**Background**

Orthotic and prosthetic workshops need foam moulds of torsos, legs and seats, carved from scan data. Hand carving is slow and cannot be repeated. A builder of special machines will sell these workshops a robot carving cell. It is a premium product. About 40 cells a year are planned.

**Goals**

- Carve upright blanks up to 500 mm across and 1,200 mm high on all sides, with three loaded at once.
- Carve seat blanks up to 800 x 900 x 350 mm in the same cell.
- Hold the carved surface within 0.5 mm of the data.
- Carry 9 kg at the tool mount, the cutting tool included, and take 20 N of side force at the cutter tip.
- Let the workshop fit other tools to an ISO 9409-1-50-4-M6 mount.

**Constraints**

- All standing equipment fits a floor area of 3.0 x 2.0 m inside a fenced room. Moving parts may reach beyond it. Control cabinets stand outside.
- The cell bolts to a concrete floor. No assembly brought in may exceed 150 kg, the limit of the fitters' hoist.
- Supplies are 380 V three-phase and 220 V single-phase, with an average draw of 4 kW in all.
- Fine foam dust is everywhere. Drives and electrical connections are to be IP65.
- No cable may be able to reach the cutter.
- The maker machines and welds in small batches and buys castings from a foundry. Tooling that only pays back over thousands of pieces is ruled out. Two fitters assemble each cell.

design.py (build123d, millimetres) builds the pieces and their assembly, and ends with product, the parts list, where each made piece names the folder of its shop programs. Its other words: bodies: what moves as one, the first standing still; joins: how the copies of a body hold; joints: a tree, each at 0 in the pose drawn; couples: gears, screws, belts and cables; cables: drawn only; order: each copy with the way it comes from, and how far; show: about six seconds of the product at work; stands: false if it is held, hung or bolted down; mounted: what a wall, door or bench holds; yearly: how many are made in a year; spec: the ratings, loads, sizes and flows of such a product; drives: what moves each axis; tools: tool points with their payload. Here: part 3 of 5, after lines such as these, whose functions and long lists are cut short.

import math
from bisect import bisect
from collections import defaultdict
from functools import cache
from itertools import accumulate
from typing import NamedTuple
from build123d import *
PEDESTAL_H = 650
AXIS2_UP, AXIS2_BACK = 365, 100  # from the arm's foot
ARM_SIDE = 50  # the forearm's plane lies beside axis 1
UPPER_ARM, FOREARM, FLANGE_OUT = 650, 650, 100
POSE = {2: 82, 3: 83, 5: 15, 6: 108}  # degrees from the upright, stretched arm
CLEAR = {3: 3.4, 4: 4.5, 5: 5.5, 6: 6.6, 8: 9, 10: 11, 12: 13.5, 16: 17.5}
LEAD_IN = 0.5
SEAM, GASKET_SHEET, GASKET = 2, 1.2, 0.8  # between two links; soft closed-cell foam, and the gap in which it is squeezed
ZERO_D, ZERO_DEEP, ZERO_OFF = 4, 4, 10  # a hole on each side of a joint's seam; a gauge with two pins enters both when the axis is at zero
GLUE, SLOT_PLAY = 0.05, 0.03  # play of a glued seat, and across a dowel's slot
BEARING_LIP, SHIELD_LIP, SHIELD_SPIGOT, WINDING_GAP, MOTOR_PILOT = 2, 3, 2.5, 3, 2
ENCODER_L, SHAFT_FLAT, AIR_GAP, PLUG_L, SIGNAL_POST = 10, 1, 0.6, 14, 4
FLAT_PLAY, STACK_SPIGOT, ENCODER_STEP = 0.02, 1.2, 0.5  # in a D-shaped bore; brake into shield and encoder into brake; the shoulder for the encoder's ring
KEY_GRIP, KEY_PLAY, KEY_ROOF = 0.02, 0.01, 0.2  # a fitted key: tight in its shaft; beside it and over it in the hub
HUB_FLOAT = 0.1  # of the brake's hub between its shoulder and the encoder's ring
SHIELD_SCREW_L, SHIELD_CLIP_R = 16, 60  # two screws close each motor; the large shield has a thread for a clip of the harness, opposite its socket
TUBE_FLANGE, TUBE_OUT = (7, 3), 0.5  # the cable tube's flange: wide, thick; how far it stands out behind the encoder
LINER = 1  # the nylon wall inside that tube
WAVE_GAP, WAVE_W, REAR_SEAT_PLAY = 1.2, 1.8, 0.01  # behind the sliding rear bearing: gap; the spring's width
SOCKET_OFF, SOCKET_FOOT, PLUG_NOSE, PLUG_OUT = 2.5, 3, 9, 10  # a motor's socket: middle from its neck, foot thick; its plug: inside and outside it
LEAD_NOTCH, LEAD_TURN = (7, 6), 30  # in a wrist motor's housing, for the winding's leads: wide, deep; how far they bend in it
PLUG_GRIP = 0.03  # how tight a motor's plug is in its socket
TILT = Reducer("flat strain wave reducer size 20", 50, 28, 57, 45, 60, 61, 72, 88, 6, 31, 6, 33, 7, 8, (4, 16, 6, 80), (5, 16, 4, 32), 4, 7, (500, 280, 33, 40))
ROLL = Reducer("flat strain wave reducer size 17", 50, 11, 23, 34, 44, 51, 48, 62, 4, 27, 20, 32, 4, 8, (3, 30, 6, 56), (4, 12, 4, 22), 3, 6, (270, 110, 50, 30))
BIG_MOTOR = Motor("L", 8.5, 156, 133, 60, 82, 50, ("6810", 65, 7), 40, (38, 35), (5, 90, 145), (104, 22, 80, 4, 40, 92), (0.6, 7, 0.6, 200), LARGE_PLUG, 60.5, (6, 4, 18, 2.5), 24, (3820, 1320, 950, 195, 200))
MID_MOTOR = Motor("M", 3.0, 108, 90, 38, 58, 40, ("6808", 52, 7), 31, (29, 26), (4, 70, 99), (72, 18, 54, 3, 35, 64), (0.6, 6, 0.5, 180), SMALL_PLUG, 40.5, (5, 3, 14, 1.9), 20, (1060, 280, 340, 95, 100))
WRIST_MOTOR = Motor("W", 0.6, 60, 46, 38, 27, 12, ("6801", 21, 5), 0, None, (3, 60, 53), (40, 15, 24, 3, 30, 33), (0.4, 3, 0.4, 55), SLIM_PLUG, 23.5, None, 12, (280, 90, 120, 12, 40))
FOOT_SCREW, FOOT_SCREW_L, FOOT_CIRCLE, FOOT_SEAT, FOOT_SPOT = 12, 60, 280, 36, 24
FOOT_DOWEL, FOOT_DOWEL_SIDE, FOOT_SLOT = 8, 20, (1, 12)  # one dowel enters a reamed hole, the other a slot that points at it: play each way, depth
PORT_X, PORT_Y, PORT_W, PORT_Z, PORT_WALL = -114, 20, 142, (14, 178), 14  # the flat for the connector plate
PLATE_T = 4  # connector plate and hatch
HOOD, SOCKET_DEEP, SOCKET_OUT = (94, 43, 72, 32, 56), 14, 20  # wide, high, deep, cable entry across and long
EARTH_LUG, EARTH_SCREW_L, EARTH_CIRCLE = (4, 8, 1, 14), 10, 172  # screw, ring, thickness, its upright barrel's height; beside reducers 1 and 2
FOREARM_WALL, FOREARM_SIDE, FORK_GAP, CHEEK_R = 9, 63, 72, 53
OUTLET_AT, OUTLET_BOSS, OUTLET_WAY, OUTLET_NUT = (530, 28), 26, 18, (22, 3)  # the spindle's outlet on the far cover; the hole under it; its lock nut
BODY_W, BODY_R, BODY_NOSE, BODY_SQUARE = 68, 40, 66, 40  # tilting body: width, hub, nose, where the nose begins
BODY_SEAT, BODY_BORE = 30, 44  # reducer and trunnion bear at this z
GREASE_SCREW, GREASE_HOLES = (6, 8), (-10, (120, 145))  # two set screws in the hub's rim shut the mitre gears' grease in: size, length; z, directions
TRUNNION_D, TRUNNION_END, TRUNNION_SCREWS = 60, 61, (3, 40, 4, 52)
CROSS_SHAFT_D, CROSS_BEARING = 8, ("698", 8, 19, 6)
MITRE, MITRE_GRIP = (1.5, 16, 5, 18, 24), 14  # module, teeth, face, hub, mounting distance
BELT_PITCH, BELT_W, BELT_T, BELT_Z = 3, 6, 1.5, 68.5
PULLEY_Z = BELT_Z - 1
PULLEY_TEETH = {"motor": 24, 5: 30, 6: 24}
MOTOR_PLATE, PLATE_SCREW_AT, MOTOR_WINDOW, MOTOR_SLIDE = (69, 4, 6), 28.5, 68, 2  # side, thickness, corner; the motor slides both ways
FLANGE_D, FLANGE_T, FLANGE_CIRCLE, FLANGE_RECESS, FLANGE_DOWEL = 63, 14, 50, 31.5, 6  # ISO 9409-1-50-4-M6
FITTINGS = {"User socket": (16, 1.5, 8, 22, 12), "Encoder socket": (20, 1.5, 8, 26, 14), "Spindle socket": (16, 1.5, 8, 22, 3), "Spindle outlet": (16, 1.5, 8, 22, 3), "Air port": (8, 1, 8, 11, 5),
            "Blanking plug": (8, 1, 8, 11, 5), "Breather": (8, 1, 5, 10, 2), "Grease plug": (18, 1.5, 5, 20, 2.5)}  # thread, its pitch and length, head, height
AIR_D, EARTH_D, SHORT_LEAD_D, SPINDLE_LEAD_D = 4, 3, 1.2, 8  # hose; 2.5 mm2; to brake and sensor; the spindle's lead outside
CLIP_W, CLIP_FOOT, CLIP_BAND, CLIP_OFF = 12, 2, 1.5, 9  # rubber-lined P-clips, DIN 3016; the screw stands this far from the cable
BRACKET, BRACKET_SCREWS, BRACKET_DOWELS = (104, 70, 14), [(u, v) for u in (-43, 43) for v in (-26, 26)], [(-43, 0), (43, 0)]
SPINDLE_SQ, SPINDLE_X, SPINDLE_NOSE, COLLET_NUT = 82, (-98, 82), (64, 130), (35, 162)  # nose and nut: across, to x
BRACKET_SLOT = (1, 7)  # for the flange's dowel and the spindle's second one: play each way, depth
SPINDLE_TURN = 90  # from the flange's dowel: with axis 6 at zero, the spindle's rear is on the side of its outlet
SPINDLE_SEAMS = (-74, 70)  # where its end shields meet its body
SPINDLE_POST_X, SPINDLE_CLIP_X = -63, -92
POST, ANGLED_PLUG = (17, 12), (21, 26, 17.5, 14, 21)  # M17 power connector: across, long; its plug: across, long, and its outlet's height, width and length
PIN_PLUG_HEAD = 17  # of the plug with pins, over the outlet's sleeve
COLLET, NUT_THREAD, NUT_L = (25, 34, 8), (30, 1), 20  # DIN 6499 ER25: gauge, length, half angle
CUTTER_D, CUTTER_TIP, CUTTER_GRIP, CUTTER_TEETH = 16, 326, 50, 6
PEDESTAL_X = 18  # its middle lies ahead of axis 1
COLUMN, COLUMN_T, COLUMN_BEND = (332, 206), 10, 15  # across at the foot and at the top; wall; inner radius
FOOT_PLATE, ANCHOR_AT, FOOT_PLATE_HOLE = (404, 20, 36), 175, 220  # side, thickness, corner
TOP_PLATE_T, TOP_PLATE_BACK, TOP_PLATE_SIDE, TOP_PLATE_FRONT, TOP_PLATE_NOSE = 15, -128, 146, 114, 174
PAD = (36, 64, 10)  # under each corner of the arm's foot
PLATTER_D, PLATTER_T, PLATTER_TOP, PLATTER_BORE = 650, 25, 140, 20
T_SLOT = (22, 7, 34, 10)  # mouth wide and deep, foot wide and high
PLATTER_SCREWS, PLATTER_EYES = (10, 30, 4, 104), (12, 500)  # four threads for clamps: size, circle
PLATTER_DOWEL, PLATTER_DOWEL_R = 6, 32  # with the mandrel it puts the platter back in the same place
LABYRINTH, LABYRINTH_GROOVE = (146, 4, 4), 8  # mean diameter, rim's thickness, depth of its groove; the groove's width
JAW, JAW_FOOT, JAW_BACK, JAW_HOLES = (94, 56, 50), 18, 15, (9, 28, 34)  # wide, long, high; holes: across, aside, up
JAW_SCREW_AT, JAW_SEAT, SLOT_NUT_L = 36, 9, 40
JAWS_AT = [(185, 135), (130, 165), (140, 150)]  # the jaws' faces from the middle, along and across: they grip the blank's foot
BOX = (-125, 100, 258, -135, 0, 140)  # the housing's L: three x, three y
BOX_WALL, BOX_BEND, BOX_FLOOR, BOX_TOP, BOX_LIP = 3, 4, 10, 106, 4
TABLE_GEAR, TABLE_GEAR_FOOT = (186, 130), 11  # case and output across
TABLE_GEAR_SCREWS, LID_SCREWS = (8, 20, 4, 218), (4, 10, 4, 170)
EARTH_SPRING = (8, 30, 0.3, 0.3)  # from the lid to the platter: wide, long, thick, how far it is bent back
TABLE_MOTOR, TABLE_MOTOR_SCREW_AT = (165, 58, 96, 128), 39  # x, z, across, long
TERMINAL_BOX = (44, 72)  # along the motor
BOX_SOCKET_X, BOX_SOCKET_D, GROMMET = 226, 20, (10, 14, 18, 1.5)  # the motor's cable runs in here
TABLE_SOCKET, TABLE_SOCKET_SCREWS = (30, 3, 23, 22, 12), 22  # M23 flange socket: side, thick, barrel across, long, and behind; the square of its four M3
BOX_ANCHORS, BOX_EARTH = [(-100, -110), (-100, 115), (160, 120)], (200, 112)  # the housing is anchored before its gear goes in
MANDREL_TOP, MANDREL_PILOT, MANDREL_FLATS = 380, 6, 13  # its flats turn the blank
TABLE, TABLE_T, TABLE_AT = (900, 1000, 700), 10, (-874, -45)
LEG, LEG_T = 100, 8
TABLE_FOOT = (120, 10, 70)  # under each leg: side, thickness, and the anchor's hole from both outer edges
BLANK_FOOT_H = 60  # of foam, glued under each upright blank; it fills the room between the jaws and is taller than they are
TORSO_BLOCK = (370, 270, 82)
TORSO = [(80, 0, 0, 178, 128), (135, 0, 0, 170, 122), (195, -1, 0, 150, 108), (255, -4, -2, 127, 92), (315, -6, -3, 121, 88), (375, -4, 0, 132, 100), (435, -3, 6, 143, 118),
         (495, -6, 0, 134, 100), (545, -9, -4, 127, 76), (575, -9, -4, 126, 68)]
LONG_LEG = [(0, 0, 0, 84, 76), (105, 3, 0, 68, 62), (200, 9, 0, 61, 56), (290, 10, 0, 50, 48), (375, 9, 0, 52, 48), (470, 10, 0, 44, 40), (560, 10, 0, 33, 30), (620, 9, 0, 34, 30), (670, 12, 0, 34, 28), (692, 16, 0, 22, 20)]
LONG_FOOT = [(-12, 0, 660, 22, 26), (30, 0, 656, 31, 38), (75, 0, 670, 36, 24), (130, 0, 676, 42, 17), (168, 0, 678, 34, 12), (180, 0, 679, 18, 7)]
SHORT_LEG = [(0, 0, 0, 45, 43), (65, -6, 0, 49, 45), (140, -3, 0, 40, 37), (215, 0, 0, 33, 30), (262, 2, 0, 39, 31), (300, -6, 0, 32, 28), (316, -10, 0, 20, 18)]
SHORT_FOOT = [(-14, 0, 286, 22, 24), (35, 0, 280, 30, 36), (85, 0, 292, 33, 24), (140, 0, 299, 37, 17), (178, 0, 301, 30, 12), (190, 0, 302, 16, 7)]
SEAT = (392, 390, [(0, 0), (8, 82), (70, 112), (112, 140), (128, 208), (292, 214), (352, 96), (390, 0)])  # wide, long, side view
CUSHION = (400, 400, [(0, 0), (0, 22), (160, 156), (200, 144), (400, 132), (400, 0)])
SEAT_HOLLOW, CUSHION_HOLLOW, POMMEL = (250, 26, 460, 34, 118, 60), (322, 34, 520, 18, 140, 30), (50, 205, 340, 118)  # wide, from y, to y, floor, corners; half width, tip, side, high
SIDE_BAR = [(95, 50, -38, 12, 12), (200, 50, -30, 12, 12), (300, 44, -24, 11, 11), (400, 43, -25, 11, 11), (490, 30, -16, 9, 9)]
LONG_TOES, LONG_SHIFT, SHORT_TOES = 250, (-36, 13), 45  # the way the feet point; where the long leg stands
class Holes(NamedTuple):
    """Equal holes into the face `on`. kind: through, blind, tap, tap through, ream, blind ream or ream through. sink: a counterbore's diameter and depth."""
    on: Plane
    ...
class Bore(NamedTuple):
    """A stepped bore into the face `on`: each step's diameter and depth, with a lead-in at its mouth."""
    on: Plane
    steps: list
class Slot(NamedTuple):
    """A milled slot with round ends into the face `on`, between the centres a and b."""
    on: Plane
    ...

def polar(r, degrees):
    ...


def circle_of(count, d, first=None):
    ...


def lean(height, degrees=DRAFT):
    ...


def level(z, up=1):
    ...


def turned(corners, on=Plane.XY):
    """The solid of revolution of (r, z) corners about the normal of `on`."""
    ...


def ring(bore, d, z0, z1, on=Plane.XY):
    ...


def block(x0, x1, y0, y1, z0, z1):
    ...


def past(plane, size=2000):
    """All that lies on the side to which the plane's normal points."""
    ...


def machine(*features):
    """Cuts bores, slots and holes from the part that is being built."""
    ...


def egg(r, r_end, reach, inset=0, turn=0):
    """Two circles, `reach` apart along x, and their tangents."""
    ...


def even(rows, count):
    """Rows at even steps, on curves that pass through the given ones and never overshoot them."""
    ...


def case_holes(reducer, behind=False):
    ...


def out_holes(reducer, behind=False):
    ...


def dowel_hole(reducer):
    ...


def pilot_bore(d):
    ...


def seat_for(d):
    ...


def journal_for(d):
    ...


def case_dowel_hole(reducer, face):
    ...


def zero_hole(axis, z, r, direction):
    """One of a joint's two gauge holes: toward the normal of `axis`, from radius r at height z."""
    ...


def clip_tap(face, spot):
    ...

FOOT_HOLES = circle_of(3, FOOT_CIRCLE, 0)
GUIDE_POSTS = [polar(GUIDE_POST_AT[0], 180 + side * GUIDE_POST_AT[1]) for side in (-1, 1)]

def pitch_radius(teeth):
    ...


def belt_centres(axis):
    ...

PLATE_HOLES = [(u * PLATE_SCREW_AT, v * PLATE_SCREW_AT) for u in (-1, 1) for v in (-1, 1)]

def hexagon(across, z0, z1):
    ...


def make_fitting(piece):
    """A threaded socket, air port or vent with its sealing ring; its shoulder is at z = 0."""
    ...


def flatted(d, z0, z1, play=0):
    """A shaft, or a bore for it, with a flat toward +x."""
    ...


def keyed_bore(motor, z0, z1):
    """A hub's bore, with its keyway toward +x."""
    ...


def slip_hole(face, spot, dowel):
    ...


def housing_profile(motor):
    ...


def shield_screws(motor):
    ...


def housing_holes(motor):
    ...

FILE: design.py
def shield_profile(motor):
    r, spigot, bearing, c = motor.housing_d / 2, motor.stator_d / 2, (motor.bearing[1] + REAR_SEAT_PLAY) / 2, LEAD_IN
    front, face, back = -motor.rear_bearing_at, -motor.housing_l, -motor.brake_at
    return [(bearing + c, front), (spigot - c, front), (spigot, front - c), (spigot, face), (r - c, face), (r, face - c), (r, back + c), (r - c, back), (bearing - 2, back), (bearing - 2, back + SHIELD_LIP - WAVE_GAP),
            (bearing, back + SHIELD_LIP - WAVE_GAP), (bearing, front - c)]


def brake_holes(motor):
    return circle_of(3, motor.brake[5])


def shield_holes(motor):
    back, thick = level(-motor.brake_at, -1), motor.brake_at - motor.rear_bearing_at
    x, y = motor.plug.foot
    taps = [(brake_holes(motor), motor.brake[3]), ([(motor.socket_r + x, -y)], 3)] + [([(-SHIELD_CLIP_R, 0)], 5)] * (motor is BIG_MOTOR) + [(GUIDE_POSTS, 5)] * (motor is MID_MOTOR)
    return [Holes(back, circle_of(4, motor.tie[2]) + shield_screws(motor), CLEAR[motor.tie[0]], thick), Holes(back, [(motor.lead_r, 0)], motor.plug.neck + 0.5, thick),
            *(Holes(back, spots, size, thick, "tap through") for spots, size in taps)]


def lead_slots(motor):
    """Where the socket stands further out than the winding, a slot takes the leads to it."""
    hole = shield_holes(motor)[1]
    return [Slot(hole.on, hole.at[0], (motor.socket_r, 0), hole.d, hole.depth)] * (motor.socket_r > motor.lead_r)


def lead_notches(motor):
    """Under that slot the housing's wall is notched, so that the leads lie clear of it."""
    return [Slot(level(-motor.housing_l, -1), slot.a, slot.b, *LEAD_NOTCH) for slot in lead_slots(motor)]


def shaft_profile(motor):
    end, journal, seat, bore, c = motor.end_d / 2, motor.journal_d / 2, motor.seat_d / 2, motor.bore / 2, 0.3
    front, back, rear = motor.shaft_out, 1 - motor.length, -motor.rear_bearing_at
    rear_end, last, step = rear - motor.bearing[2], end - ENCODER_STEP, -motor.encoder_at - 1
    return [(bore, front), (end - c, front), (end, front - c), (end, -BEARING_LIP), (journal - c, -BEARING_LIP), (journal, -BEARING_LIP - c), (journal, -motor.front_wall), (seat, -motor.front_wall),
            (seat, -motor.front_wall - 1.5), (seat + 2, -motor.front_wall - 1.5), (seat + 2, -motor.stator_at - 2), (seat, -motor.stator_at - 2), (seat, rear + c), (seat - c, rear), (journal, rear),
            (journal, rear_end + c), (journal - c, rear_end), (end, rear_end), (end, step), (last, step), (last, back + c), (last - c, back), (bore, back)]


def shaft_flats(motor):
    """From z to z. A keyed shaft has a flat for its encoder only; a wrist motor's flats also take its brake and its pulley, which stops on the flat's end."""
    if motor.key:
        return [(1 - motor.length, -motor.encoder_at)]
    return [(1 - motor.length, -motor.brake_at), (PULLEY_Z - FOREARM_SIDE, motor.shaft_out)]


def keyways(motor):
    """P9, for the reducer's input and for the brake's hub. At peak torque the hubs' flanks bear 44, 31 and 25 MPa on axes 1 and 2, 3 and 4."""
    if not motor.key:
        return []
    wide, _, long, sunk = motor.key
    middles, half = ((MOTOR_PILOT + 1 + motor.shaft_out) / 2, 1 - (motor.brake_at + motor.encoder_at) / 2), (long - wide) / 2
    return [Slot(Plane((motor.end_d / 2, 0, z), x_dir=(0, 0, 1), z_dir=(1, 0, 0)), (-half, 0), (half, 0), wide - KEY_GRIP, sunk) for z in middles]


def turned_piece(profile, holes=()):
    with BuildPart() as piece:
        with BuildSketch(Plane.XZ):
            Polygon(*profile, align=None)
        revolve(axis=Axis.Z)
        machine(*holes)
    return piece.part


def make_motor_housing(motor):
    return turned_piece(housing_profile(motor), housing_holes(motor) + lead_notches(motor))


def make_end_shield(motor):
    return turned_piece(shield_profile(motor), shield_holes(motor) + lead_slots(motor))


def make_rotor_shaft(motor):
    with BuildPart() as shaft:
        add(turned(shaft_profile(motor)))
        add([block(motor.end_d / 2 - SHAFT_FLAT, motor.end_d, -motor.end_d, motor.end_d, *span) for span in shaft_flats(motor)], mode=Mode.SUBTRACT)
        machine(*keyways(motor))
    return shaft.part


def tube_profile(reducer, motor):
    r, bore, end = motor.tube[0] / 2, motor.tube[1] / 2, -(reducer.length + motor.length + TUBE_OUT)
    return [(bore + 1, 0), (r + TUBE_FLANGE[0], 0), (r + TUBE_FLANGE[0], -TUBE_FLANGE[1]), (r, -TUBE_FLANGE[1]), (r, end + 0.3), (r - 0.3, end), (bore + 0.8, end), (bore, end + 3), (bore, -3)]


def make_cable_tube(reducer, motor):  # stiff enough to stand free in the rotor shaft, with both mouths flared
    return turned_piece(tube_profile(reducer, motor))


def make_liner(reducer, motor):  # it keeps the harness off the tube; its flared end lies on the rear mouth
    r, end = (motor.tube[1] - GLUE) / 2, -(reducer.length + motor.length + TUBE_OUT)
    with BuildPart() as liner:
        with BuildSketch(Plane.XZ) as half:
            Polygon((r - LINER, 0), (r, 0), (r, end + 3), (r + 0.8, end), (r + 2, end), (r + 2, end - LINER), (r - LINER, end - LINER), align=None)
            rear, front = half.vertices().group_by(Axis.X)[0].sort_by(Axis.Y)
            fillet(rear, 2.5 * LINER)
            fillet(front, 0.8 * LINER)
        revolve(axis=Axis.Z)
    return liner.part


def make_stator(motor):  # its leads are flexible, so it needs no key
    front, back, bore = -motor.stator_at, -motor.stator_at - motor.stator_l, motor.rotor_d + 2 * AIR_GAP
    turns = motor.stator_l / 6  # the potted end turns leave the bore wider
    with BuildPart() as stator:
        add(turned([(bore / 2 + 2, front), (motor.stator_d / 2, front), (motor.stator_d / 2, back), (bore / 2 + 2, back), (bore / 2 + 2, back + turns), (bore / 2, back + turns), (bore / 2, front - turns), (bore / 2 + 2, front - turns)]))
    return stator.part


def make_rotor(motor):
    front, back = -motor.stator_at - 2, 4 - motor.stator_at - motor.stator_l
    with BuildPart() as rotor:
        add(ring(motor.seat_d + GLUE, motor.rotor_d, back, front))
        with Locations((0, 0, back)), PolarLocations(motor.rotor_d / 2, 10):  # gaps between the magnets
            Box(3, 1, front - back, align=(Align.CENTER, Align.CENTER, Align.MIN), mode=Mode.SUBTRACT)
    return rotor.part


def socket_block(plug, z0, z1, grow=0):
    return block(SOCKET_OFF - plug.wide / 2 - grow, SOCKET_OFF + plug.wide / 2 + grow, -plug.long / 2 - grow, plug.long / 2 + grow, z0, z1)


def socket_foot(plug, z0, z1, grow=0):
    x, y = plug.foot
    return block(x - 3 - grow, x + 3 + grow, plug.long / 2 - 1, y + 3 + grow, z0, z1)


def plug_nose(plug, grow=0):
    """Two corners are cut off, as its key."""
    with BuildPart() as nose:
        add(socket_block(plug, -plug.high, PLUG_NOSE - plug.high, grow - 1.2))
        chamfer(nose.edges().filter_by(Axis.Z).group_by(Axis.X)[0], 2)
    return nose.solid()


def make_motor_socket(plug):  # z = 0 lies on the end shield, and its neck in the shield's hole
    with BuildPart() as socket:
        add([socket_block(plug, -plug.high, 0), socket_foot(plug, -SOCKET_FOOT, 0), ring(0, plug.neck, 0, plug.neck_l)])
        add(plug_nose(plug), mode=Mode.SUBTRACT)
        machine(Holes(Plane.XY, [plug.foot], CLEAR[3], SOCKET_FOOT))
    return socket.part


def make_motor_plug(plug):
    with BuildPart() as part:
        add([plug_nose(plug, PLUG_GRIP / 2), socket_block(plug, -plug.high - PLUG_OUT, -plug.high)])
    return part.part


def make_brake(motor):
    d, length, disc = motor.brake[:3]
    front, back, pilot = -motor.brake_at, -motor.encoder_at, motor.bearing[1] / 2 - 2.02
    bore = motor.hub_d / 2 + 0.5 if motor.key else motor.end_d / 2 + 1
    with BuildPart() as brake:
        add(turned([(bore, front + STACK_SPIGOT), (pilot, front + STACK_SPIGOT), (pilot, front), (d / 2, front), (d / 2, back), (disc / 2 + 1.5, back), (disc / 2 + 1.5, back + STACK_SPIGOT + 0.2),
                    (bore, back + STACK_SPIGOT + 0.2), (bore, front - 7.2), (disc / 2 + 0.5, front - 7.2), (disc / 2 + 0.5, front - 2.8), (bore, front - 2.8)]))
        machine(Holes(level(front), brake_holes(motor), CLEAR[motor.brake[3]], length))
    return brake.part


def make_brake_disc(motor):
    front, back = SHIELD_LIP - motor.brake_at, HUB_FLOAT - motor.encoder_at - 1
    with BuildPart() as disc:
        add(ring(0, motor.brake[2], -motor.brake_at - 7, -motor.brake_at - 3))
        if motor.key:
            add([ring(0, motor.seat_d, back, front), ring(0, motor.hub_d, back, front - 1)])
        add(keyed_bore(motor, -motor.length, 0) if motor.key else flatted(motor.end_d, -motor.length, 0, 0.04), mode=Mode.SUBTRACT)
    return disc.part


def encoder_socket(motor):
    return polar(motor.brake[5] / 2 - 1, 120)


def set_screw_hole(r, bore, z):
    return Holes(Plane((r, 0, z), z_dir=(1, 0, 0)), [(0, 0)], 3, r - bore / 2 + SHAFT_FLAT, "tap through")


def encoder_set(motor):
    return set_screw_hole(motor.brake[2] / 2, motor.end_d, -motor.encoder_at - 3.75)


def make_encoder(motor):
    d, disc = motor.brake[0], motor.brake[2]
    front, back, bore = -motor.encoder_at, -motor.length, motor.end_d / 2 + 1
    with BuildPart() as encoder:
        add(turned([(disc / 2 + 0.5, front + STACK_SPIGOT), (disc / 2 + 1.48, front + STACK_SPIGOT), (disc / 2 + 1.48, front), (d / 2, front),
                    (d / 2, back), (bore, back), (bore, back + 3), (disc / 2 + 0.5, back + 3)]))
        add(Pos(*encoder_socket(motor)) * flatted(SIGNAL_POST, back - PLUG_L / 2, back))  # keyed connector
        key_hole = Holes(encoder_set(motor).on.offset((d - disc) / 2), [(0, 0)], CLEAR[3], (d - disc) / 2)
        machine(Holes(level(front), brake_holes(motor), CLEAR[motor.brake[3]], ENCODER_L), key_hole)
    return encoder.part


def make_encoder_ring(motor):  # it stops on the shaft's shoulder, and a set screw holds it
    with BuildPart() as part:
        add(ring(0, motor.brake[2], 3.5 - motor.length, -motor.encoder_at - 1))
        add(flatted(motor.end_d, -motor.length, 0, FLAT_PLAY) & ring(0, motor.end_d - 2 * ENCODER_STEP + FLAT_PLAY, -motor.length, 0), mode=Mode.SUBTRACT)
        machine(encoder_set(motor))
    return part.part


def make_encoder_plug():  # keyed; its mouth is at z = 0
    r = SIGNAL_POST / 2
    return turned([(0, 0), (r + 2, 0), (r + 2, 4 - PLUG_L), (r + 1, -PLUG_L), (0, -PLUG_L)]) - flatted(SIGNAL_POST, -PLUG_L / 2, 1)


# ================================================================ wrist: x toward the flange, z along axis 5
TILT_OUTPUT = level(BODY_SEAT, -1)
ROLL_OUTPUT = Plane((FLANGE_OUT - FLANGE_T, 0, 0), x_dir=(0, 1, 0), z_dir=(1, 0, 0))
BODY_FRONT = ROLL_OUTPUT.offset(-ROLL.seat)
ROLL_NECK = ROLL_OUTPUT.origin.X - ROLL.length - MITRE[4]
ROLL_STUB = (ROLL.length + ROLL_NECK, ROLL.length + ROLL_NECK + MITRE_GRIP)
TILT_STUB = (PULLEY_Z - BODY_SEAT, BELT_Z + BELT_W - BODY_SEAT)
RECESS = BODY_W / 2 - BODY_SEAT
TRUNNION_HOLES = circle_of(*TRUNNION_SCREWS[2:])
BODY_DRIVE_SIDE = [Bore(level(BODY_W / 2), [(pilot_bore(TILT.out_d), RECESS)]), Holes(level(BODY_SEAT), out_holes(TILT), CLEAR[5], TILT.floor), Holes(level(BODY_SEAT), dowel_hole(TILT), TILT.dowel, TILT.floor, "ream through")]
BODY_GEAR_SIDE = [Bore(level(-BODY_W / 2, -1), [(pilot_bore(TRUNNION_D), RECESS), (BODY_BORE, BODY_W - RECESS - TILT.floor)]), Holes(level(-BODY_SEAT, -1), TRUNNION_HOLES, 3, 10, "tap")]
BODY_NOSE_SIDE = [Bore(BODY_FRONT, [(pilot_bore(ROLL.body_d), ROLL.length - ROLL.seat + 1), (30, BODY_FRONT.origin.X - 14)]), Holes(BODY_FRONT, case_holes(ROLL), 3, 11.5, "tap"), case_dowel_hole(ROLL, BODY_FRONT)]
BODY_GREASE = [Holes(Plane((*polar(BODY_R, way), GREASE_HOLES[0]), z_dir=(*polar(1, way), 0)), [(0, 0)], GREASE_SCREW[0], BODY_R - BODY_BORE / 2 + 0.5, "tap through") for way in GREASE_HOLES[1]]
BODY_ZEROS = [zero_hole(Plane.XY, BODY_W / 2 - ZERO_OFF, BODY_R, 270), zero_hole(BODY_FRONT, -ZERO_OFF, BODY_NOSE / 2, 180)]


def body_outline(front):
    r = BODY_NOSE / 2
    touch = math.degrees(math.atan2(r, BODY_SQUARE) + math.acos(BODY_R / math.hypot(BODY_SQUARE, r)))
    x, y = polar(BODY_R, touch)
    with BuildSketch() as outline:
        with BuildLine():
            ThreePointArc((x, y), (-BODY_R, 0), (x, -y))
            Polyline((x, -y), (BODY_SQUARE, -r - 1), *([(front, -r - 1), (front, r + 1)] if front > BODY_SQUARE else []), (BODY_SQUARE, r + 1), (x, y))
        make_face()
    return outline.face()


def make_tilting_body():
    with BuildPart() as part:
        extrude(body_outline(BODY_SQUARE), BODY_W / 2, both=True)
        add(ring(0, BODY_NOSE, BODY_SQUARE - BODY_FRONT.origin.X, 0, BODY_FRONT))
        machine(*BODY_DRIVE_SIDE, *BODY_GEAR_SIDE, *BODY_NOSE_SIDE, *BODY_GREASE, *BODY_ZEROS)
    return part.part


TRUNNION_L = TRUNNION_END - BODY_SEAT
TRUNNION_BORES = [Holes(level(TRUNNION_L), TRUNNION_HOLES, CLEAR[3], TRUNNION_L)]


def trunnion_profile():
    r, seat, w, c, top = journal_for(TRUNNION_D) / 2, seat_for(CROSS_BEARING[2]) / 2, CROSS_BEARING[3], LEAD_IN, TRUNNION_L
    return [(seat + c, 0), (r - c, 0), (r, 2 * c), (r, top - 2), (r + 2, top - 2), (r + 2, top), (seat + c, top), (seat, top - c), (seat, top - w), (seat - 1.5, top - w), (seat - 1.5, w), (seat, w), (seat, c)]


def make_trunnion():
    return turned_piece(trunnion_profile(), TRUNNION_BORES)


CROSS_SHAFT_FLATS = [(MITRE[4] - MITRE_GRIP, MITRE[4] - 1), (PULLEY_Z, BELT_Z + BELT_W)]


def cross_shaft_profile():
    r, c, z0, z1 = journal_for(CROSS_SHAFT_D) / 2, 0.3, CROSS_SHAFT_FLATS[0][0], CROSS_SHAFT_FLATS[1][1]
    return [(0, z0), (r - c, z0), (r, z0 + c), (r, MITRE[4]), (r + 1.5, MITRE[4]), (r + 1.5, BODY_SEAT), (r, BODY_SEAT), (r, z1 - c), (r - c, z1), (0, z1)]


def make_cross_shaft():
    with BuildPart() as shaft:
        add(turned(cross_shaft_profile()))
        add([block(CROSS_SHAFT_D / 2 - SHAFT_FLAT, CROSS_SHAFT_D, -CROSS_SHAFT_D, CROSS_SHAFT_D, *span) for span in CROSS_SHAFT_FLATS], mode=Mode.SUBTRACT)
    return shaft.part


def d_bore(d, z0, z1, flat):
    """A hub's bore, which is D-shaped between the two heights `flat`. The flat takes the torque; the set screw only takes up its play and keeps the hub on."""
    return ring(0, d + FLAT_PLAY, z0, z1) - block((d + FLAT_PLAY) / 2 - SHAFT_FLAT, d, -d, d, *flat)


MITRE_SET = set_screw_hole(MITRE[3] / 2, CROSS_SHAFT_D, MITRE[4] - 4.5)


def make_mitre_gear():  # the cones' apex is the origin
    module, teeth, face, hub, back = MITRE
    pitch_r, half = module * teeth / 2, math.sqrt(0.5)
    cone = pitch_r / half  # also the pitch radius of the like spur gear
    base, toe = cone * math.cos(math.radians(20)), 1 - face / cone
    involute = lambda r: math.tan(a := math.acos(min(base / r, 1))) - a
    flank = [(r, (math.pi * module / 2 - 0.08) / (2 * cone) + involute(cone) - involute(r)) for r in (cone + module * k for k in (-1.6, -0.68, -0.35, 0, 0.33, 0.67, 1))]
    heel = [Vector(pitch_r + (r * math.cos(a) - cone) * half, side * r * math.sin(a), pitch_r - (r * math.cos(a) - cone) * half) for side in (1, -1) for r, a in flank[::side]]
    root = (pitch_r - 1.25 * module * half, pitch_r + 1.25 * module * half)
    with BuildPart() as gear:
        add(turned([(0, root[1] * toe), (root[0] * toe, root[1] * toe), root, (hub / 2, root[1] + root[0] - hub / 2), (hub / 2, back), (0, back)]))
        add(d_bore(CROSS_SHAFT_D, 0, back, (0, CROSS_SHAFT_FLATS[0][1])), mode=Mode.SUBTRACT)
        tooth = Solid.make_loft([Wire.make_polygon([p * k for p in heel]) for k in (toe + 0.005, 0.995)], ruled=True)
        add([Rot(0, 0, 360 * k / teeth) * tooth for k in range(teeth)])
        machine(MITRE_SET)
    return gear.part


def pulley_r(teeth):
    return pitch_radius(teeth) - 0.38


def pulley_set(teeth, bore):
    return set_screw_hole(pulley_r(teeth), bore, BELT_W / 2)


def make_pulley(teeth, bore, hub=0, flanges=False):  # the belt runs from z = 0; only the motor's pulley has flanges
    r = pulley_r(teeth)
    with BuildPart() as pulley:
        with BuildSketch(level(-0.3)):
            Circle(r)
            with PolarLocations(r - 0.3, teeth):
                Circle(0.9, mode=Mode.SUBTRACT)
        extrude(amount=BELT_W + 0.6)
        add([ring(0, bore + 3, -1 - hub, 0), *[ring(0, 2 * r + 4, z, z + 0.7) for z in (-1, BELT_W + 0.3)] * flanges])
        add(d_bore(bore, -hub - 2, 2 * BELT_W, (-1, 2 * BELT_W)), mode=Mode.SUBTRACT)
        machine(pulley_set(teeth, bore))
    return pulley.part


def make_belt(axis):
    size = (pulley_r(PULLEY_TEETH[axis]), pulley_r(PULLEY_TEETH["motor"]), belt_centres(axis))
    with BuildPart() as belt:
        with BuildSketch():
            add(egg(*size, -BELT_T, 180))
            add(egg(*size, 0, 180), mode=Mode.SUBTRACT)
        extrude(amount=BELT_W)
    return belt.part


MOTOR_PLATE_TAPS = Holes(level(MOTOR_PLATE[1]), circle_of(4, WRIST_MOTOR.tie[2]), 3, MOTOR_PLATE[1], "tap through")


def motor_plate_outline():
    with BuildSketch() as outline:
        RectangleRounded(MOTOR_PLATE[0] + 2 * MOTOR_SLIDE, MOTOR_PLATE[0], MOTOR_PLATE[2])
        Circle(WRIST_MOTOR.pilot_d / 2 + 0.1, mode=Mode.SUBTRACT)
        with Locations(*PLATE_HOLES):  # slots to tension the belt
            SlotOverall(CLEAR[4] + 2 * MOTOR_SLIDE, CLEAR[4], mode=Mode.SUBTRACT)
    return outline.sketch


def make_motor_plate():
    with BuildPart() as plate:
        extrude(motor_plate_outline(), MOTOR_PLATE[1])
        machine(MOTOR_PLATE_TAPS)
    return plate.part


FLANGE_TAPS = Holes(Plane.XY, circle_of(4, FLANGE_CIRCLE), 6, 10, "tap")
FLANGE_HOLES = [FLANGE_TAPS, Holes(Plane.XY, [(FLANGE_CIRCLE / 2, 0)], FLANGE_DOWEL, 7, "ream"), Holes(level(ROLL.floor - FLANGE_T), out_holes(ROLL), CLEAR[4], ROLL.floor),
                Holes(level(ROLL.floor - FLANGE_T), dowel_hole(ROLL), ROLL.dowel, ROLL.floor, "ream through")]
FLANGE_ZERO = zero_hole(Plane.XY, -ZERO_OFF, FLANGE_D / 2, 180)


def flange_profile():
    r, recess, pilot, c, back = FLANGE_D / 2, FLANGE_RECESS / 2, pilot_bore(ROLL.out_d) / 2, LEAD_IN, -FLANGE_T - 3
    return [(recess + c, 0), (r - c, 0), (r, -c), (r, back + c), (r - c, back), (pilot + c, back), (pilot, back + c), (pilot, -FLANGE_T), (5, -FLANGE_T), (5, ROLL.floor - FLANGE_T), (recess, ROLL.floor - FLANGE_T), (recess, -c)]


def make_tool_flange():  # ISO 9409-1-50-4-M6
    return turned_piece(flange_profile(), [*FLANGE_HOLES, FLANGE_ZERO])


# ================================================================ spindle
def bracket_slot(face, r, angle):
    """It points at the spigot or dowel that locates, so the dowel in it only stops the turning."""
    play, depth = BRACKET_SLOT
    return Slot(face, polar(r - play, angle), polar(r + play, angle), FLANGE_DOWEL + SLOT_PLAY, depth)


BRACKET_SPIGOT, BRACKET_SPIGOT_D = 3, FLANGE_RECESS - 0.04
BRACKET_UNDER = Holes(level(BRACKET[2]), FLANGE_TAPS.at, CLEAR[6], BRACKET[2], sink=(11, 6.5))
BRACKET_ABOVE = BRACKET_UNDER._replace(on=level(0, -1), at=BRACKET_SCREWS)
BRACKET_PIN = Holes(level(BRACKET[2]), BRACKET_DOWELS[:1], FLANGE_DOWEL, BRACKET[2], "ream through")
BRACKET_FLANGE_SLOT, BRACKET_SPINDLE_SLOT = bracket_slot(level(0, -1), FLANGE_CIRCLE / 2, SPINDLE_TURN), bracket_slot(level(BRACKET[2]), BRACKET_DOWELS[1][0], 0)
SPINDLE_TAPS = Holes(level(BRACKET[2], -1), BRACKET_SCREWS, 6, 14, "tap")  # in the corners of its body, clear of the stator
SPINDLE_AXIS = Plane((0, 0, BRACKET[2] + SPINDLE_SQ / 2), x_dir=(0, 0, 1), z_dir=(1, 0, 0))
SPINDLE_END = COLLET_NUT[1] - 9
POST_FOOT = FITTINGS["Spindle socket"][4]
SPINDLE_POST = Pos(SPINDLE_POST_X, 0, BRACKET[2]) * Rot(0, 180, 0)
SPINDLE_CLIP_TAP = clip_tap(SPINDLE_TAPS.on, (SPINDLE_CLIP_X, SPINDLE_LEAD_D / 2 + CLIP_OFF))


def bracket_outline():
    with BuildSketch() as outline:
        RectangleRounded(*BRACKET[:2], 6)
    return outline.face()


def make_spindle_bracket():
    r = BRACKET_SPIGOT_D / 2
    with BuildPart() as bracket:
        extrude(bracket_outline(), BRACKET[2])
        add(turned([(0, 0), (r, 0), (r, LEAD_IN - BRACKET_SPIGOT), (r - LEAD_IN, -BRACKET_SPIGOT), (0, -BRACKET_SPIGOT)]))
        machine(BRACKET_UNDER, BRACKET_ABOVE, BRACKET_PIN, BRACKET_FLANGE_SLOT, BRACKET_SPINDLE_SLOT)
    return bracket.part


def make_spindle():
    nose, front = SPINDLE_NOSE
    with BuildPart() as spindle:
        with BuildSketch(SPINDLE_AXIS.offset(SPINDLE_X[0])):
            RectangleRounded(SPINDLE_SQ, SPINDLE_SQ, 4)
        extrude(amount=SPINDLE_X[1] - SPINDLE_X[0])
        add(turned([(0, SPINDLE_X[1]), (nose / 2 + 4, SPINDLE_X[1]), (nose / 2 + 4, SPINDLE_X[1] + 5), (nose / 2, SPINDLE_X[1] + 5), (nose / 2, front - 3), (nose / 2 - 3, front), (0, front)], SPINDLE_AXIS))
        add(ring(0, 25.1, SPINDLE_X[0] + 15, front, SPINDLE_AXIS), mode=Mode.SUBTRACT)
        add(ring(0, 44, -40, 50, SPINDLE_AXIS), mode=Mode.SUBTRACT)
        with BuildSketch(*(SPINDLE_AXIS.offset(x) for x in SPINDLE_SEAMS)):
            Rectangle(SPINDLE_SQ + 2, SPINDLE_SQ + 2)
            RectangleRounded(SPINDLE_SQ - 1, SPINDLE_SQ - 1, 3.5, mode=Mode.SUBTRACT)
        extrude(amount=0.4, both=True, mode=Mode.SUBTRACT)
        add([SPINDLE_POST * post for post in (ring(0, ANGLED_PLUG[0], -1, POST_FOOT), keyed_post())])
        machine(SPINDLE_TAPS, SPINDLE_CLIP_TAP, Holes(SPINDLE_TAPS.on, BRACKET_DOWELS, FLANGE_DOWEL, FLANGE_DOWEL + 1, "ream"))
    return spindle.part


def keyed_post():
    """The half of a connector that has the pins: it is always on the side away from the inverter."""
    return flatted(POST[0], POST_FOOT, POST_FOOT + POST[1])


def make_spindle_socket():  # the inlet in the connector plate
    with BuildPart() as socket:
        add([make_fitting("Spindle socket"), keyed_post()])
    return socket.part


def make_spindle_outlet():  # its live contacts lie deep in a keyed sleeve
    with BuildPart() as outlet:
        add([make_fitting("Spindle outlet"), ring(0, ANGLED_PLUG[0], 0, POST_FOOT + POST[1])])
        add(keyed_post(), mode=Mode.SUBTRACT)
    return outlet.part


def make_outlet_nut():
    across, thick = OUTLET_NUT
    return hexagon(across, 0, thick) - ring(0, FITTINGS["Spindle outlet"][0], 0, thick)


PIN_PLUG_OUT = POST_FOOT + POST[1] + PIN_PLUG_HEAD / 2


def make_outlet_plug():  # the lead's end with the pins
    d, _, _, outlet, out = ANGLED_PLUG
    with BuildPart() as plug:
        with Locations((0, 0, PIN_PLUG_OUT)):
            Cylinder(d / 2, PIN_PLUG_HEAD)
        fillet(plug.edges().sort_by(Axis.Z)[-1], 1.2)
        add([keyed_post(), ring(0, outlet, 0, out, Plane((0, 0, PIN_PLUG_OUT), z_dir=(1, 0, 0)))])
    return plug.part


def make_spindle_plug():  # the lead's end with the sleeves; angled, and the lead leaves toward +x
    d, long, height, outlet, out = ANGLED_PLUG
    with BuildPart() as plug:
        with Locations((0, 0, POST_FOOT)):
            Cylinder(d / 2, long, align=(Align.CENTER, Align.CENTER, Align.MIN))
        fillet(plug.edges().sort_by(Axis.Z)[-1], 1.2)
        add(ring(0, outlet, 0, out, Plane((0, 0, POST_FOOT + height), z_dir=(1, 0, 0))))
        add(keyed_post(), mode=Mode.SUBTRACT)
    return plug.part


def collet_taper():
    gauge, length, angle = COLLET
    back = COLLET_NUT[1] - length
    return [(gauge / 2, SPINDLE_END), (gauge / 2 - lean(SPINDLE_END - back, angle), back)]


def make_spindle_shaft():  # with its rotor
    back, grip, r, nose = SPINDLE_X[0] + 16, COLLET_NUT[1] - CUTTER_GRIP, NUT_THREAD[0] / 2, SPINDLE_NOSE[1] + 1
    return turned([(0, back), (12.5, back), (12.5, -39.5), (21.5, -39.5), (21.5, 49.5), (12.5, 49.5), (12.5, nose), (r, nose), (r, SPINDLE_END), *collet_taper(), (collet_taper()[1][0], grip), (0, grip)])


def make_collet():
    (r, _), (_, back), front = *collet_taper(), COLLET_NUT[1]
    with BuildPart() as collet:
        add(turned([*collet_taper(), (CUTTER_D / 2, back), (CUTTER_D / 2, front), (r - 3, front), (r, front - 5)]))
        add([Rot(0, 0, 45 * k) * block(0, r + 1, -0.3, 0.3, back + 3 * (k % 2), front - 3 * (1 - k % 2)) for k in range(8)], mode=Mode.SUBTRACT)
    return collet.part


def make_collet_nut():
    (d, front), r, thread = COLLET_NUT, COLLET[0] / 2, NUT_THREAD[0] / 2
    return turned([(thread, front - NUT_L), (d / 2, front - NUT_L), (d / 2, front - 3), (d / 2 - 3, front), (r - 3, front), (r, front - 5), (thread, front - 5)])


def make_cutter():  # z = 0 at the shank's end
    r, length = CUTTER_D / 2, CUTTER_TIP - COLLET_NUT[1] + CUTTER_GRIP
    with BuildPart() as cutter:
        Cylinder(r, length, align=(Align.CENTER, Align.CENTER, Align.MIN))
        fillet(cutter.edges().sort_by(Axis.Z)[-1], r - 0.5)
        with BuildSketch(level(CUTTER_GRIP + 15)):
            with PolarLocations(r, CUTTER_TEETH):
                Polygon((-2.5, 0), (1, 0), (1, 4.5), align=None)
        extrude(amount=length, mode=Mode.SUBTRACT)
    return cutter.part


# ================================================================ pedestal
COLUMN_H = PEDESTAL_H - PAD[2] - TOP_PLATE_T - FOOT_PLATE[1]
COLUMN_LEAN = math.atan2((COLUMN[0] - COLUMN[1]) / 2, COLUMN_H)
CORNER_SHORT = 1.1  # each bend ends short of the top, so that the rim lies flat
ANCHOR_HOLES = [(u * ANCHOR_AT, v * ANCHOR_AT) for u in (-1, 1) for v in (-1, 1)]
TOP_PLATE_TAPS = Holes(level(TOP_PLATE_T), FOOT_HOLES, FOOT_SCREW, TOP_PLATE_T, "tap through")
PAD_DOWEL = Holes(level(PAD[2]), [(0, FOOT_DOWEL_SIDE)], FOOT_DOWEL, PAD[2], "ream through")


def column_corner(side):
    """The axis of a bend of the column's half, from the foot up, and the normals of the two walls that it joins."""
    sin, cos = math.sin(COLUMN_LEAN), math.cos(COLUMN_LEAN)
    outer = COLUMN_BEND + COLUMN_T
    ends = [(across / 2 - outer / cos, z) for across, z in zip(COLUMN, (-COLUMN_BEND * sin, COLUMN_H - outer * sin))]
    slope = (ends[0][0] - ends[1][0]) / (ends[1][1] - ends[0][1])
    normal = Vector(1, 0, slope).normalized()
    return [Vector(side * c, -c, z) for c, z in ends], Vector(0, -normal.X, normal.Z), Vector(side * normal.X, 0, normal.Z)


def make_column_half():
    def wall(corners, normal):
        return Solid.extrude(Face(Wire.make_polygon([p + normal * COLUMN_BEND for p in corners])), normal * COLUMN_T)

    with BuildPart() as column:
        (left, flank, _), (right, _, _) = column_corner(-1), column_corner(1)
        add(wall([*left, *right[::-1]], flank))
        for side in (-1, 1):
            (foot, top), flank, end = column_corner(side)
            along = (top - foot).normalized()
            strip = [p + flank * r for p, r in ((foot, COLUMN_BEND), (top - along * CORNER_SHORT, COLUMN_BEND), (top - along * CORNER_SHORT, COLUMN_BEND + COLUMN_T), (foot, COLUMN_BEND + COLUMN_T))]
            revolve(Face(Wire.make_polygon(strip)), Axis(foot, along * side), flank.get_angle(end))
            add(wall([foot, top, Vector(top.X, 0, top.Z), Vector(foot.X, 0, foot.Z)], end))
    return column.part


def make_foot_plate():
    with BuildPart() as plate:
        with BuildSketch():
            RectangleRounded(FOOT_PLATE[0], FOOT_PLATE[0], FOOT_PLATE[2])
            Circle(FOOT_PLATE_HOLE / 2, mode=Mode.SUBTRACT)
            with Locations(*ANCHOR_HOLES):
                Circle(CLEAR[16] / 2, mode=Mode.SUBTRACT)
        extrude(amount=FOOT_PLATE[1])
    return plate.part


def top_plate_outline():
    with BuildSketch() as outline:
        with BuildLine():
            Polyline((TOP_PLATE_FRONT, TOP_PLATE_SIDE), (TOP_PLATE_BACK, TOP_PLATE_SIDE), (TOP_PLATE_BACK, -TOP_PLATE_SIDE), (TOP_PLATE_FRONT, -TOP_PLATE_SIDE))
            ThreePointArc((TOP_PLATE_FRONT, -TOP_PLATE_SIDE), (TOP_PLATE_NOSE, 0), (TOP_PLATE_FRONT, TOP_PLATE_SIDE))
        make_face()
        fillet(outline.vertices().group_by(Axis.X)[-1], 70)
        fillet(outline.vertices().group_by(Axis.X)[0], 12)
        with Locations((PEDESTAL_X, 0)):
            Circle(50, mode=Mode.SUBTRACT)  # lets the powder in
    return outline.sketch


def make_top_plate():
    with BuildPart() as plate:
        extrude(top_plate_outline(), TOP_PLATE_T)
        machine(TOP_PLATE_TAPS)
    return plate.part


def pad_outline():
    with BuildSketch() as outline:
        SlotOverall(PAD[1], PAD[0], rotation=90)
        Circle(CLEAR[FOOT_SCREW] / 2, mode=Mode.SUBTRACT)
    return outline.sketch


def make_foot_pad():
    with BuildPart() as pad:
        extrude(pad_outline(), PAD[2])
        machine(PAD_DOWEL)
    return pad.part


# ================================================================ turntables
PLATTER_UNDER = PLATTER_TOP - PLATTER_T

GEAR_HOLES, LID_HOLES, PLATTER_HOLES = (circle_of(*screws[2:]) for screws in (TABLE_GEAR_SCREWS, LID_SCREWS, PLATTER_SCREWS))
FLOOR_TAPS = [Holes(level(BOX_FLOOR), spots, size, BOX_FLOOR, "tap through") for spots, size in ((GEAR_HOLES, TABLE_GEAR_SCREWS[0]), ([BOX_EARTH], EARTH_LUG[0]))]
MOTOR_FACE = Plane((TABLE_MOTOR[0], BOX[4], TABLE_MOTOR[1]), x_dir=(1, 0, 0), z_dir=(0, -1, 0))
MOTOR_HOLES = [(u * TABLE_MOTOR_SCREW_AT, v * TABLE_MOTOR_SCREW_AT) for u in (-1, 1) for v in (-1, 1)]
GEAR_TAPS = [Holes(level(BOX_TOP), LID_HOLES, LID_SCREWS[0], 9, "tap"), Holes(MOTOR_FACE, MOTOR_HOLES, 5, 12, "tap")]
OUTPUT_TAPS = [Holes(level(PLATTER_UNDER), PLATTER_HOLES, PLATTER_SCREWS[0], 18, "tap"), Holes(level(PLATTER_UNDER - MANDREL_PILOT), [(0, 0)], 12, 20, "tap")]
PLATTER_PIN = [polar(PLATTER_DOWEL_R, 45)]
GEAR_BLOCK = TABLE_MOTOR[0] + TABLE_MOTOR[2] / 2
BOX_WALLS = {"front": [(BOX[1], BOX[4]), (BOX[1], BOX[3]), (BOX[0], BOX[3]), (BOX[0], BOX[4])],
             "back": [(BOX[0], BOX[4]), (BOX[0], BOX[5]), (BOX[2], BOX[5]), (BOX[2], BOX[4]), (GEAR_BLOCK + 1, BOX[4])]}  # their outer faces, clockwise
BOX_CABLE_HOLES = [Holes(Plane((BOX_SOCKET_X, y, TABLE_MOTOR[1]), z_dir=(0, way, 0)), [(0, 0)], d, BOX_WALL) for y, way, d in ((BOX[4], -1, GROMMET[1]), (BOX[5], 1, BOX_SOCKET_D))]
SOCKET_TAPS = Holes(BOX_CABLE_HOLES[1].on, [(u * TABLE_SOCKET_SCREWS / 2, v * TABLE_SOCKET_SCREWS / 2) for u in (-1, 1) for v in (-1, 1)], 3, BOX_WALL, "tap through")
PLATTER_TOP_HOLES = [Holes(Plane.XY, PLATTER_HOLES, CLEAR[10], PLATTER_T, sink=(17, 11)), Holes(Plane.XY, circle_of(4, PLATTER_EYES[1]), PLATTER_EYES[0], PLATTER_T, "tap through"),
                     Holes(Plane.XY, [(0, 0)], PLATTER_BORE, PLATTER_T, "ream through"), Holes(Plane.XY, PLATTER_PIN, PLATTER_DOWEL, PLATTER_T, "ream through")]
JAW_SCREW = Holes(level(JAW_FOOT), [(JAW_SCREW_AT, 0)], CLEAR[8], JAW_FOOT, sink=(14, JAW_FOOT - JAW_SEAT))
JAW_SPIKE_HOLES = Holes(Plane((0, 0, JAW_HOLES[2]), x_dir=(0, 1, 0), z_dir=(-1, 0, 0)), [(-JAW_HOLES[1], 0), (JAW_HOLES[1], 0)], JAW_HOLES[0], JAW_BACK)
SLOT_NUT = (T_SLOT[2] - 1, T_SLOT[3] - 1)
SLOT_NUT_TAP = Holes(Plane.XY, [(0, 0)], 8, SLOT_NUT[1], "tap through")


def box_outline(grow):
    x0, x1, x2, y0, y1, y2 = BOX
    with BuildSketch() as outline:
        Polygon((x0 - grow, y0 - grow), (x1 + grow, y0 - grow), (x1 + grow, y1), (x2 + grow, y1), (x2 + grow, y2 + grow), (x0 - grow, y2 + grow), align=None)
        fillet(outline.vertices(), BOX_BEND + BOX_WALL)
    return outline.sketch


def box_floor_outline():
    with BuildSketch() as outline:
        add(box_outline(BOX_LIP))
        with Locations(*BOX_ANCHORS):
            Circle(CLEAR[12] / 2, mode=Mode.SUBTRACT)
    return outline.sketch


def make_housing_floor():
    with BuildPart() as floor:
        extrude(box_floor_outline(), BOX_FLOOR)
        machine(*FLOOR_TAPS)
    return floor.part


def housing_wall(corners, holes=()):
    """A bent strip that stands on the housing's floor."""
    with BuildPart() as wall:
        with BuildSketch(level(BOX_FLOOR)):
            with BuildLine():
                FilletPolyline(*corners, radius=BOX_BEND + BOX_WALL)
                offset(amount=BOX_WALL, side=Side.RIGHT)
            make_face()
        extrude(amount=BOX_TOP - BOX_FLOOR)
        machine(*holes)
    return wall.part


def make_front_wall():
    return housing_wall(BOX_WALLS["front"])


def make_back_wall():
    return housing_wall(BOX_WALLS["back"], [*BOX_CABLE_HOLES, SOCKET_TAPS])


def make_housing_lid():
    with BuildPart() as lid:
        with BuildSketch():
            add(box_outline(0))
            Circle((LABYRINTH[0] + LABYRINTH[1]) / 2 + 1, mode=Mode.SUBTRACT)
            with Locations(*LID_HOLES):
                Circle(CLEAR[LID_SCREWS[0]] / 2, mode=Mode.SUBTRACT)
        extrude(amount=BOX_WALL)
    return lid.part


def make_earth_spring():  # its tip slides on a bare track under the platter
    wide, long, thick, bent = EARTH_SPRING
    top = PLATTER_UNDER - BOX_TOP - BOX_WALL + bent
    line = [(-wide / 2 - 1, thick), (wide / 2 + 1, thick), (long - 4, top), (long, top)]
    with BuildPart() as spring:
        with BuildSketch(Plane.XZ):
            Polygon(*((x, z - thick) for x, z in line), *line[::-1], align=None)
        extrude(amount=wide / 2, both=True)
        machine(Holes(level(thick), [(0, 0)], CLEAR[LID_SCREWS[0]], thick))
    return spring.part


def make_table_gear():
    case, out = TABLE_GEAR
    with BuildPart() as gear:
        with BuildSketch(level(BOX_FLOOR)):
            RectangleRounded(case, case, 10)
        extrude(amount=TABLE_GEAR_FOOT)
        add([ring(0, case, BOX_FLOOR, BOX_TOP), block(BOX[1] + 1, GEAR_BLOCK, BOX[4], 96, BOX_FLOOR, BOX_TOP), block(40, BOX[1] + 1, BOX[4] + 8, 58, BOX_FLOOR, BOX_TOP)])
        add(ring(LABYRINTH[0] - LABYRINTH[1], LABYRINTH[0] + LABYRINTH[1], BOX_TOP, PLATTER_UNDER + LABYRINTH[2] - 1))
        add(turned([(0, 30), (out / 2 + 8, 30), (out / 2 + 8, 60), (out / 2 + 0.05, 60), (out / 2 + 0.05, BOX_TOP), (0, BOX_TOP)]), mode=Mode.SUBTRACT)
        add(ring(0, 70, -4, 0, MOTOR_FACE), mode=Mode.SUBTRACT)
        machine(Holes(level(BOX_FLOOR + TABLE_GEAR_FOOT), GEAR_HOLES, CLEAR[TABLE_GEAR_SCREWS[0]], TABLE_GEAR_FOOT), *GEAR_TAPS)
    return gear.part


def make_table_output():
    r = TABLE_GEAR[1] / 2
    return turned_piece([(0, 30.05), (r + 7.5, 30.05), (r + 7.5, 59.95), (r, 59.95), (r, PLATTER_UNDER), (PLATTER_BORE / 2, PLATTER_UNDER), (PLATTER_BORE / 2, PLATTER_UNDER - MANDREL_PILOT), (0, PLATTER_UNDER - MANDREL_PILOT)],
                        [*OUTPUT_TAPS, slip_hole(level(PLATTER_UNDER), PLATTER_PIN[0], PLATTER_DOWEL)])


def make_table_motor():  # z = 0 at its flange
    across, length = TABLE_MOTOR[2:]
    with BuildPart() as motor:
        with BuildSketch():
            RectangleRounded(across, across, 6)
            with Locations(*MOTOR_HOLES):
                Circle(CLEAR[5] / 2, mode=Mode.SUBTRACT)
        extrude(amount=10)
        add(turned([(0, -3), (34.95, -3), (34.95, 0), (across / 2 - 1, 0), (across / 2 - 1, length - 3), (across / 2 - 4, length), (0, length)]))
        add(block(across / 2 - 6, BOX_SOCKET_X - TABLE_MOTOR[0] + 8, -12, 12, TERMINAL_BOX[0], TERMINAL_BOX[1]))  # terminal box
    return motor.part


def make_platter():  # z = 0 is its top
    mouth, lip, foot, high = T_SLOT
    with BuildPart() as platter:
        Cylinder(PLATTER_D / 2, PLATTER_T, align=(Align.CENTER, Align.CENTER, Align.MAX))
        for plane in (Plane.XZ, Plane.YZ):
            with BuildSketch(plane):
                Polygon(*[(side * w / 2, -z) for side in (1, -1) for w, z in [(mouth, 0), (mouth, lip), (foot, lip), (foot, lip + high)][::side]], align=None)
            extrude(amount=PLATTER_D, both=True, mode=Mode.SUBTRACT)
        add(ring(LABYRINTH[0] - LABYRINTH_GROOVE, LABYRINTH[0] + LABYRINTH_GROOVE, -PLATTER_T, LABYRINTH[2] - PLATTER_T), mode=Mode.SUBTRACT)
        machine(*PLATTER_TOP_HOLES)
    return platter.part


def make_jaw():  # its face is at x = 0
    wide, long, high = JAW
    with BuildPart() as jaw:
        with BuildSketch(Plane.XZ):
            Polygon((0, 0), (long, 0), (long, JAW_FOOT), (JAW_BACK, JAW_FOOT), (JAW_BACK, high), (0, high), align=None)
        extrude(amount=wide / 2, both=True)
        machine(JAW_SCREW, JAW_SPIKE_HOLES)
    return jaw.part


def make_slot_nut():
    with BuildPart() as nut:
        Box(SLOT_NUT_L, *SLOT_NUT, align=(Align.CENTER, Align.CENTER, Align.MAX))
        machine(SLOT_NUT_TAP)
    return nut.part


MANDREL_L = MANDREL_TOP - PLATTER_UNDER + MANDREL_PILOT


def mandrel_profile():
    r = PLATTER_BORE / 2 - 0.02
    return [(0, MANDREL_L), (2, MANDREL_L), (r, MANDREL_L - 20), (r, LEAD_IN), (r - LEAD_IN, 0), (4.7, 0), (4.7, -4), (6, -4), (6, -16), (4.7, -17.3), (0, -17.3)]


def make_mandrel():  # centres the blank
    with BuildPart() as mandrel:
        add(turned(mandrel_profile()))
        add([Rot(0, 0, turn) * block(MANDREL_FLATS / 2, PLATTER_BORE, -PLATTER_BORE, PLATTER_BORE, PLATTER_T + MANDREL_PILOT, MANDREL_L) for turn in (0, 180)], mode=Mode.SUBTRACT)
    return mandrel.part


# ================================================================ fixed table
def make_table_top():
    with BuildPart() as top:
        Box(*TABLE[:2], TABLE_T, align=(Align.CENTER, Align.CENTER, Align.MIN))
    return top.part


def make_table_leg():
    with BuildPart() as leg:
        with BuildSketch():
            Polygon((0, 0), (LEG, 0), (LEG, LEG_T), (LEG_T, LEG_T), (LEG_T, LEG), (0, LEG), align=None)
        extrude(amount=TABLE[2] - TABLE_T - TABLE_FOOT[1])
    return leg.part


def make_table_foot():  # its anchor stands inside the leg's angle
    side, thick, anchor = TABLE_FOOT
    with BuildPart() as foot:
        with BuildSketch():
            Rectangle(side, side, align=(Align.MIN, Align.MIN))
            with Locations((anchor, anchor)):
                Circle(CLEAR[12] / 2, mode=Mode.SUBTRACT)
        extrude(amount=thick)
    return foot.part


# ================================================================ workpieces
def carved(rows, along=Plane.XY):
    with BuildPart() as part:
        for height, x, y, a, b in even(rows, 2 * len(rows)):
            with BuildSketch(along.offset(height)):
                with Locations((x, y)):
                    add(Face(Wire([Edge.make_spline([Vector(a * u, b * v) for u, v in circle_of(12, 2, 0)], periodic=True, parameters=list(range(13)))])))
        loft()
    return part.solid()


def mandrel_hole():
    return Pos(0, 0, -PLATTER_T - MANDREL_PILOT) * make_mandrel()


def make_blank_foot(station):
    along, across = JAWS_AT[station]
    with BuildPart() as foot:
        Box(2 * along, 2 * across, BLANK_FOOT_H, align=(Align.CENTER, Align.CENTER, Align.MIN))
        add(mandrel_hole(), mode=Mode.SUBTRACT)
    return foot.part


def make_torso():
    with BuildPart() as torso:
        Box(*TORSO_BLOCK, align=(Align.CENTER, Align.CENTER, Align.MIN))
        add(carved(TORSO))
        add(past(level(BLANK_FOOT_H, -1)), mode=Mode.SUBTRACT)
        add(mandrel_hole(), mode=Mode.SUBTRACT)
    return torso.part


def leg_mould(leg, foot, toes, shift=(0, 0), bar=None):
    with BuildPart() as mould:
        add(Pos(*shift) * carved(leg))
        add(Pos(*shift) * Rot(0, 0, toes) * carved(foot, Plane.YZ))
        if bar:
            add(Pos(*shift) * carved(bar))
        add(past(level(BLANK_FOOT_H, -1)), mode=Mode.SUBTRACT)
        add(mandrel_hole(), mode=Mode.SUBTRACT)
    return mould.part


def make_long_leg():
    return leg_mould(LONG_LEG, LONG_FOOT, LONG_TOES, LONG_SHIFT, SIDE_BAR)


def make_short_leg():
    return leg_mould(SHORT_LEG, SHORT_FOOT, SHORT_TOES)


def seat_blank(size, taper):
    wide, long, side_view = size
    with BuildPart() as blank:
        with BuildSketch(Plane.YZ) as side:
            Polygon(*side_view, align=None)
            fillet([v for v in side.vertices() if v.Y > 30], taper)
        extrude(amount=wide / 2, both=True)
        with BuildSketch(Plane.XZ):
            Polygon((-wide / 2, 0), (wide / 2, 0), (wide / 2 - taper, 250), (taper - wide / 2, 250), align=None)
        extrude(amount=-long, mode=Mode.INTERSECT)
        sides = blank.faces().sort_by(Axis.X)
        fillet([edge for side in (sides[0], sides[-1]) for edge in side.edges() if edge.center().Z > 1], taper / 2)
    return blank.solid()


def seat_hollow(wide, y0, y1, floor, corner, edge):
    with BuildPart() as hollow:
        with BuildSketch(level(floor)):
            with Locations((0, y0)):
                RectangleRounded(wide, y1 - y0, corner, align=(Align.CENTER, Align.MIN))
        extrude(amount=250)
        fillet(hollow.faces().sort_by(Axis.Z)[0].edges(), edge)
    return hollow.solid()


def make_seat():
    with BuildPart() as seat:
        add(seat_blank(SEAT, 18))
        add(seat_hollow(*SEAT_HOLLOW), mode=Mode.SUBTRACT)
    return seat.part


def pommel():
    half, tip, side, high = POMMEL
    with BuildPart() as part:
        with BuildSketch():
            with BuildLine():
                FilletPolyline((half, CUSHION[1]), (half, side), (half / 3, tip), (-half / 3, tip), (-half, side), (-half, CUSHION[1]), radius=14)
                Line((-half, CUSHION[1]), (half, CUSHION[1]))
            make_face()
        extrude(amount=high + 10)
        with BuildSketch(Plane.YZ):
            with BuildLine():
                Polyline((side + 20, high + 8), (CUSHION[1], high + 8), (CUSHION[1], 0), (tip - 1, 0), (tip - 1, 0.8 * high))
                TangentArc((side + 20, high + 8), (tip - 1, 0.8 * high), tangent=(-1, 0))
            make_face()
        extrude(amount=half + 1, both=True, mode=Mode.INTERSECT)
    return part.solid()


def make_cushion():
    with BuildPart() as cushion:
        add(seat_blank(CUSHION, 6))
        add(seat_hollow(*CUSHION_HOLLOW), mode=Mode.SUBTRACT)
        add(pommel())
    return cushion.part


def make_table_socket():  # its flange is screwed to the housing's wall from outside
    side, thick, d, long, behind = TABLE_SOCKET
    r = BOX_SOCKET_D / 2 - 0.1
    with BuildPart() as socket:
        with BuildSketch():
            RectangleRounded(side, side, 4)
        extrude(amount=thick)
        add(turned([(0, -behind), (r - LEAD_IN, -behind), (r, LEAD_IN - behind), (r, 0), (d / 2, 0), (d / 2, long), (d / 2 - 1.5, long), (d / 2 - 1.5, 2 * thick), (0, 2 * thick)]))
        machine(Holes(level(thick), SOCKET_TAPS.at, CLEAR[3], thick))
    return socket.part


def make_grommet():
    bore, groove, d, lip = (size / half for size, half in zip(GROMMET, (2, 2, 2, 1)))
    return turned([(bore, lip), (d, lip), (d, 0), (groove, 0), (groove, -BOX_WALL), (d, -BOX_WALL), (groove, -BOX_WALL - lip), (bore, -BOX_WALL - lip)])


# ================================================================ where each copy goes, and in what order
BASE = Pos(0, 0, PEDESTAL_H)
ARM = BASE * Pos(-AXIS2_BACK, -ARM_SIDE, AXIS2_UP) * Rot(90, 0, 0) * Rot(0, 0, 90 - POSE[2])
ELBOW = ARM * Pos(UPPER_ARM, 0, 0) * Rot(0, 0, -POSE[3])
WRIST = ELBOW * Pos(FOREARM, 0, 0) * Rot(0, 0, -POSE[5])
ROLLED = WRIST * ROLL_OUTPUT.location * Rot(0, 0, -POSE[6])
FLANGE = ROLLED * Pos(0, 0, FLANGE_T)
TOOL = FLANGE * Rot(0, 0, SPINDLE_TURN)
OVER = Rot(180, 0, 0)
UP, DOWN = (0, 0, 1), (0, 0, -1)
SOCKET_X = PORT_X - GASKET - PLATE_T + SOCKET_DEEP
